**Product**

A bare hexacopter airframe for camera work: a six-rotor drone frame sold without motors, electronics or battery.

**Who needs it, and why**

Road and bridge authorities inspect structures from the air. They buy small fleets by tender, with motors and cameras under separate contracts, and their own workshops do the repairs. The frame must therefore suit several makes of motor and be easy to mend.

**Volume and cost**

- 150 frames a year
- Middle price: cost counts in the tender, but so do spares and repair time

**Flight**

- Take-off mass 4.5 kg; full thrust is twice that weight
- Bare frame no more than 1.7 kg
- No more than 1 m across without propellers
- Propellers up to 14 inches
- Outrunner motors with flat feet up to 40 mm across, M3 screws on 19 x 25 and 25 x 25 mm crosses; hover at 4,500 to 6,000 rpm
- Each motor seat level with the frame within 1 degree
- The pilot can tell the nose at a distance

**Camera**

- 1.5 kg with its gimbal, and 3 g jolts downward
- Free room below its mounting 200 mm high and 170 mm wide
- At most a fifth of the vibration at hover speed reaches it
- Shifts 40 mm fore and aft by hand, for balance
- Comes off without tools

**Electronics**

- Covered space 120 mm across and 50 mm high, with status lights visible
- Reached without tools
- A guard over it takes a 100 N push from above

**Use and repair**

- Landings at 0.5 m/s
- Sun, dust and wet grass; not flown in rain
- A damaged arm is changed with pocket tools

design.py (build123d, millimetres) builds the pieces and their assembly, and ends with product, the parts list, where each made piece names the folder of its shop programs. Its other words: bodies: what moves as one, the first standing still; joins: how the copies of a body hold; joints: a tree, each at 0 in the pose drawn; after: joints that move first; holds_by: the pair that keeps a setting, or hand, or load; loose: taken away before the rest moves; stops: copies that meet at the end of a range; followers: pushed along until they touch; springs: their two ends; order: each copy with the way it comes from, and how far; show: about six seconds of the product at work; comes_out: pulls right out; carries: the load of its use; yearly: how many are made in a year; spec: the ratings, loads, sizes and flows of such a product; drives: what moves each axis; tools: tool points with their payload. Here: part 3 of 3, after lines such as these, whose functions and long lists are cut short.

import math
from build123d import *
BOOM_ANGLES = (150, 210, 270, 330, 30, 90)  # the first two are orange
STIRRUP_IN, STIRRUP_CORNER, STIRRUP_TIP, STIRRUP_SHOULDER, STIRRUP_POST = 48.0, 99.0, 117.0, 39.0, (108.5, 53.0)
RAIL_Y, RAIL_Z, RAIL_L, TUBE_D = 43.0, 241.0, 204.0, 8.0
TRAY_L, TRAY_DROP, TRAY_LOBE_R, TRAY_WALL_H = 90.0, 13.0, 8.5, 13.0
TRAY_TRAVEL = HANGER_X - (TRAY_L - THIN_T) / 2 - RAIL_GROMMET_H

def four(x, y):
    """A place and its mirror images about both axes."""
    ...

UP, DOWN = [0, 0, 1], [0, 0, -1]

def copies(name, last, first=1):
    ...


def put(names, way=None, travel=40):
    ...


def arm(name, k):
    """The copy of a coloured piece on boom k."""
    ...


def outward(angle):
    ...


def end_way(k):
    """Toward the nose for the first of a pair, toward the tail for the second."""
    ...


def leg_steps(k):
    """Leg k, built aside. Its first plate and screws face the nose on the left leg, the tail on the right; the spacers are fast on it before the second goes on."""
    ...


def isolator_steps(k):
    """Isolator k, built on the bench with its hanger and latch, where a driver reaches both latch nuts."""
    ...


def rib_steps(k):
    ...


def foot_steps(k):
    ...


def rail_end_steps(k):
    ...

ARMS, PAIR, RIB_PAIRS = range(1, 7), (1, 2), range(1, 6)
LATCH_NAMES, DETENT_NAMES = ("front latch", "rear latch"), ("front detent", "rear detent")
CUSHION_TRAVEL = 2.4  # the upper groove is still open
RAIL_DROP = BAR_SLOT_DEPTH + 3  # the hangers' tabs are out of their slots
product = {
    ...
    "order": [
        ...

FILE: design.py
        {"group": "upper plate", "steps": [put("Upper plate-1"), put(copies("Hub nut", 12) + copies("Clamp nut", 12), UP),
                                           put(copies("Peg", 8), UP), put(copies("Peg screw", 8), DOWN),
                                           put(copies("Deck post", 8), UP), put(copies("Deck post screw", 8), DOWN), put(copies("Clamp cap", 6), DOWN),
                                           put(copies("Spool", 4), DOWN), put(copies("Spool screw", 4), UP)]},
        put("@upper plate", UP), put(copies("Clamp screw", 12) + copies("Hub screw", 8) + copies("Long hub screw", 4), DOWN, 70),
        *[put(f"Boom-{k}", outward(angle), 120) for k, angle in zip(ARMS, BOOM_ANGLES)],
        *[{"group": f"disc {k}", "steps": [put(f"Motor disc-{k}"), put(copies("Pod nut", 2 * k, 2 * k - 1), UP, 15)]} for k in ARMS],
        put([arm("Pod", k) for k in ARMS], UP), *[put(f"@disc {k}", UP) for k in ARMS],
        put([arm("Pod cap", k) for k in ARMS], DOWN), put(copies("Pod screw", 12), DOWN),
        put([arm("Sleeve bottom", k) for k in ARMS], DOWN), put([arm("Sleeve top", k) for k in ARMS], UP),
        put("Leg channel-1", DOWN), put(copies("Channel screw", 4), DOWN),
        *[step for k in PAIR for step in leg_steps(k)],
        *[step for k in PAIR for step in isolator_steps(k)],
        *[{"group": f"rail {k}", "steps": [put(f"Rail-{k}"), put(f"Rail plug-{k}", end_way(1), 15), put(f"Rail plug-{5 - k}", end_way(2), 15)]} for k in PAIR],
        {"group": "carrier", "steps": [put("Tray-1"), *[put(copies("Tray grommet", 2 * k, 2 * k - 1), end_way(k), 15) for k in PAIR],
                                       *[put(f"@rail {k}", end_way(1), 160) for k in PAIR], *[step for k in PAIR for step in rail_end_steps(k)]]},
        put("@carrier", DOWN, 60), put(copies("Bracket screw", 4), DOWN, 50),
        *[{"put": [f"Stirrup post-{k}"], "path": [[0, -y / 2, 0], [x / 2, 0, 0]]} for k, (x, y) in enumerate(four(*STIRRUP_POST), 1)], put(copies("Stirrup screw", 4), DOWN),
        put(copies("Deck post", 12, 9), UP), put("Deck-1", UP), put(copies("Deck screw", 12), UP),
        {"group": "dome", "steps": [put("Dome-1"), put(copies("Dome grommet", 4), DOWN, 15)]}, put("@dome", UP),
        *[rib_steps(k) for k in RIB_PAIRS],

        {"group": "crown", "steps": [put("Star plate-1"), *[put(f"@rib pair {k}", UP, 30) for k in RIB_PAIRS], put("Star spacer-1", UP), put("Star plate-2", UP),
                                     put("Cap post-1", UP), put("Star screw-1", UP), put("Star nut-1", DOWN, 15)]},
        {"group": "cage", "steps": [put("Cage ring-1"), put(copies("Ring grommet", 4), UP, 15), put(copies("Rib foot", 5), UP), put(copies("Foot screw", 5), UP),
                                    put(copies("Foot nut", 5), DOWN), put("@crown", UP), *[step for k in RIB_PAIRS for step in foot_steps(k)]]},
        put("@cage", UP, 110),
    ],
    "show": [
        {"move": {"tray trim": -TRAY_TRAVEL}, "seconds": 0.6}, {"move": {"tray trim": TRAY_TRAVEL}, "seconds": 0.8}, {"move": {"tray trim": 0}, "seconds": 0.4},
        {"move": {"suspension": -CUSHION_TRAVEL}, "seconds": 0.2}, {"move": {"suspension": CUSHION_TRAVEL}, "seconds": 0.3}, {"move": {"suspension": 0}, "seconds": 0.2},
        {"move": {"cage lift": 130, **{name: 90 for name in LATCH_NAMES}}, "seconds": 0.9}, {"move": {"dome lift": 60, "rail release": RAIL_DROP}, "seconds": 0.9},
        {"move": {"dome lift": 0, "rail release": 0}, "seconds": 0.9}, {"move": {"cage lift": 0, **{name: 0 for name in LATCH_NAMES}}, "seconds": 0.9},
    ],
    "tools": [{"on": "Tray-1", "at": [0, 0, RAIL_Z - TRAY_DROP], "payload_kg": 1.5}],
    "carries": [{"on": ["Tray-1"], "newtons": 15}],
    "spec": {
        "grams": 1350,
        "loads": [{"on": "Motor disc-3", "newtons": 15, "way": UP},  # full thrust: twice a take-off weight of 4.5 kg, over six rotors
                  {"on": "Tray-1", "newtons": 45, "way": DOWN},  # the payload at 3 g
                  {"on": "Star plate-2", "newtons": 100, "way": DOWN}],  # a hand pressing the cage home
    },
}
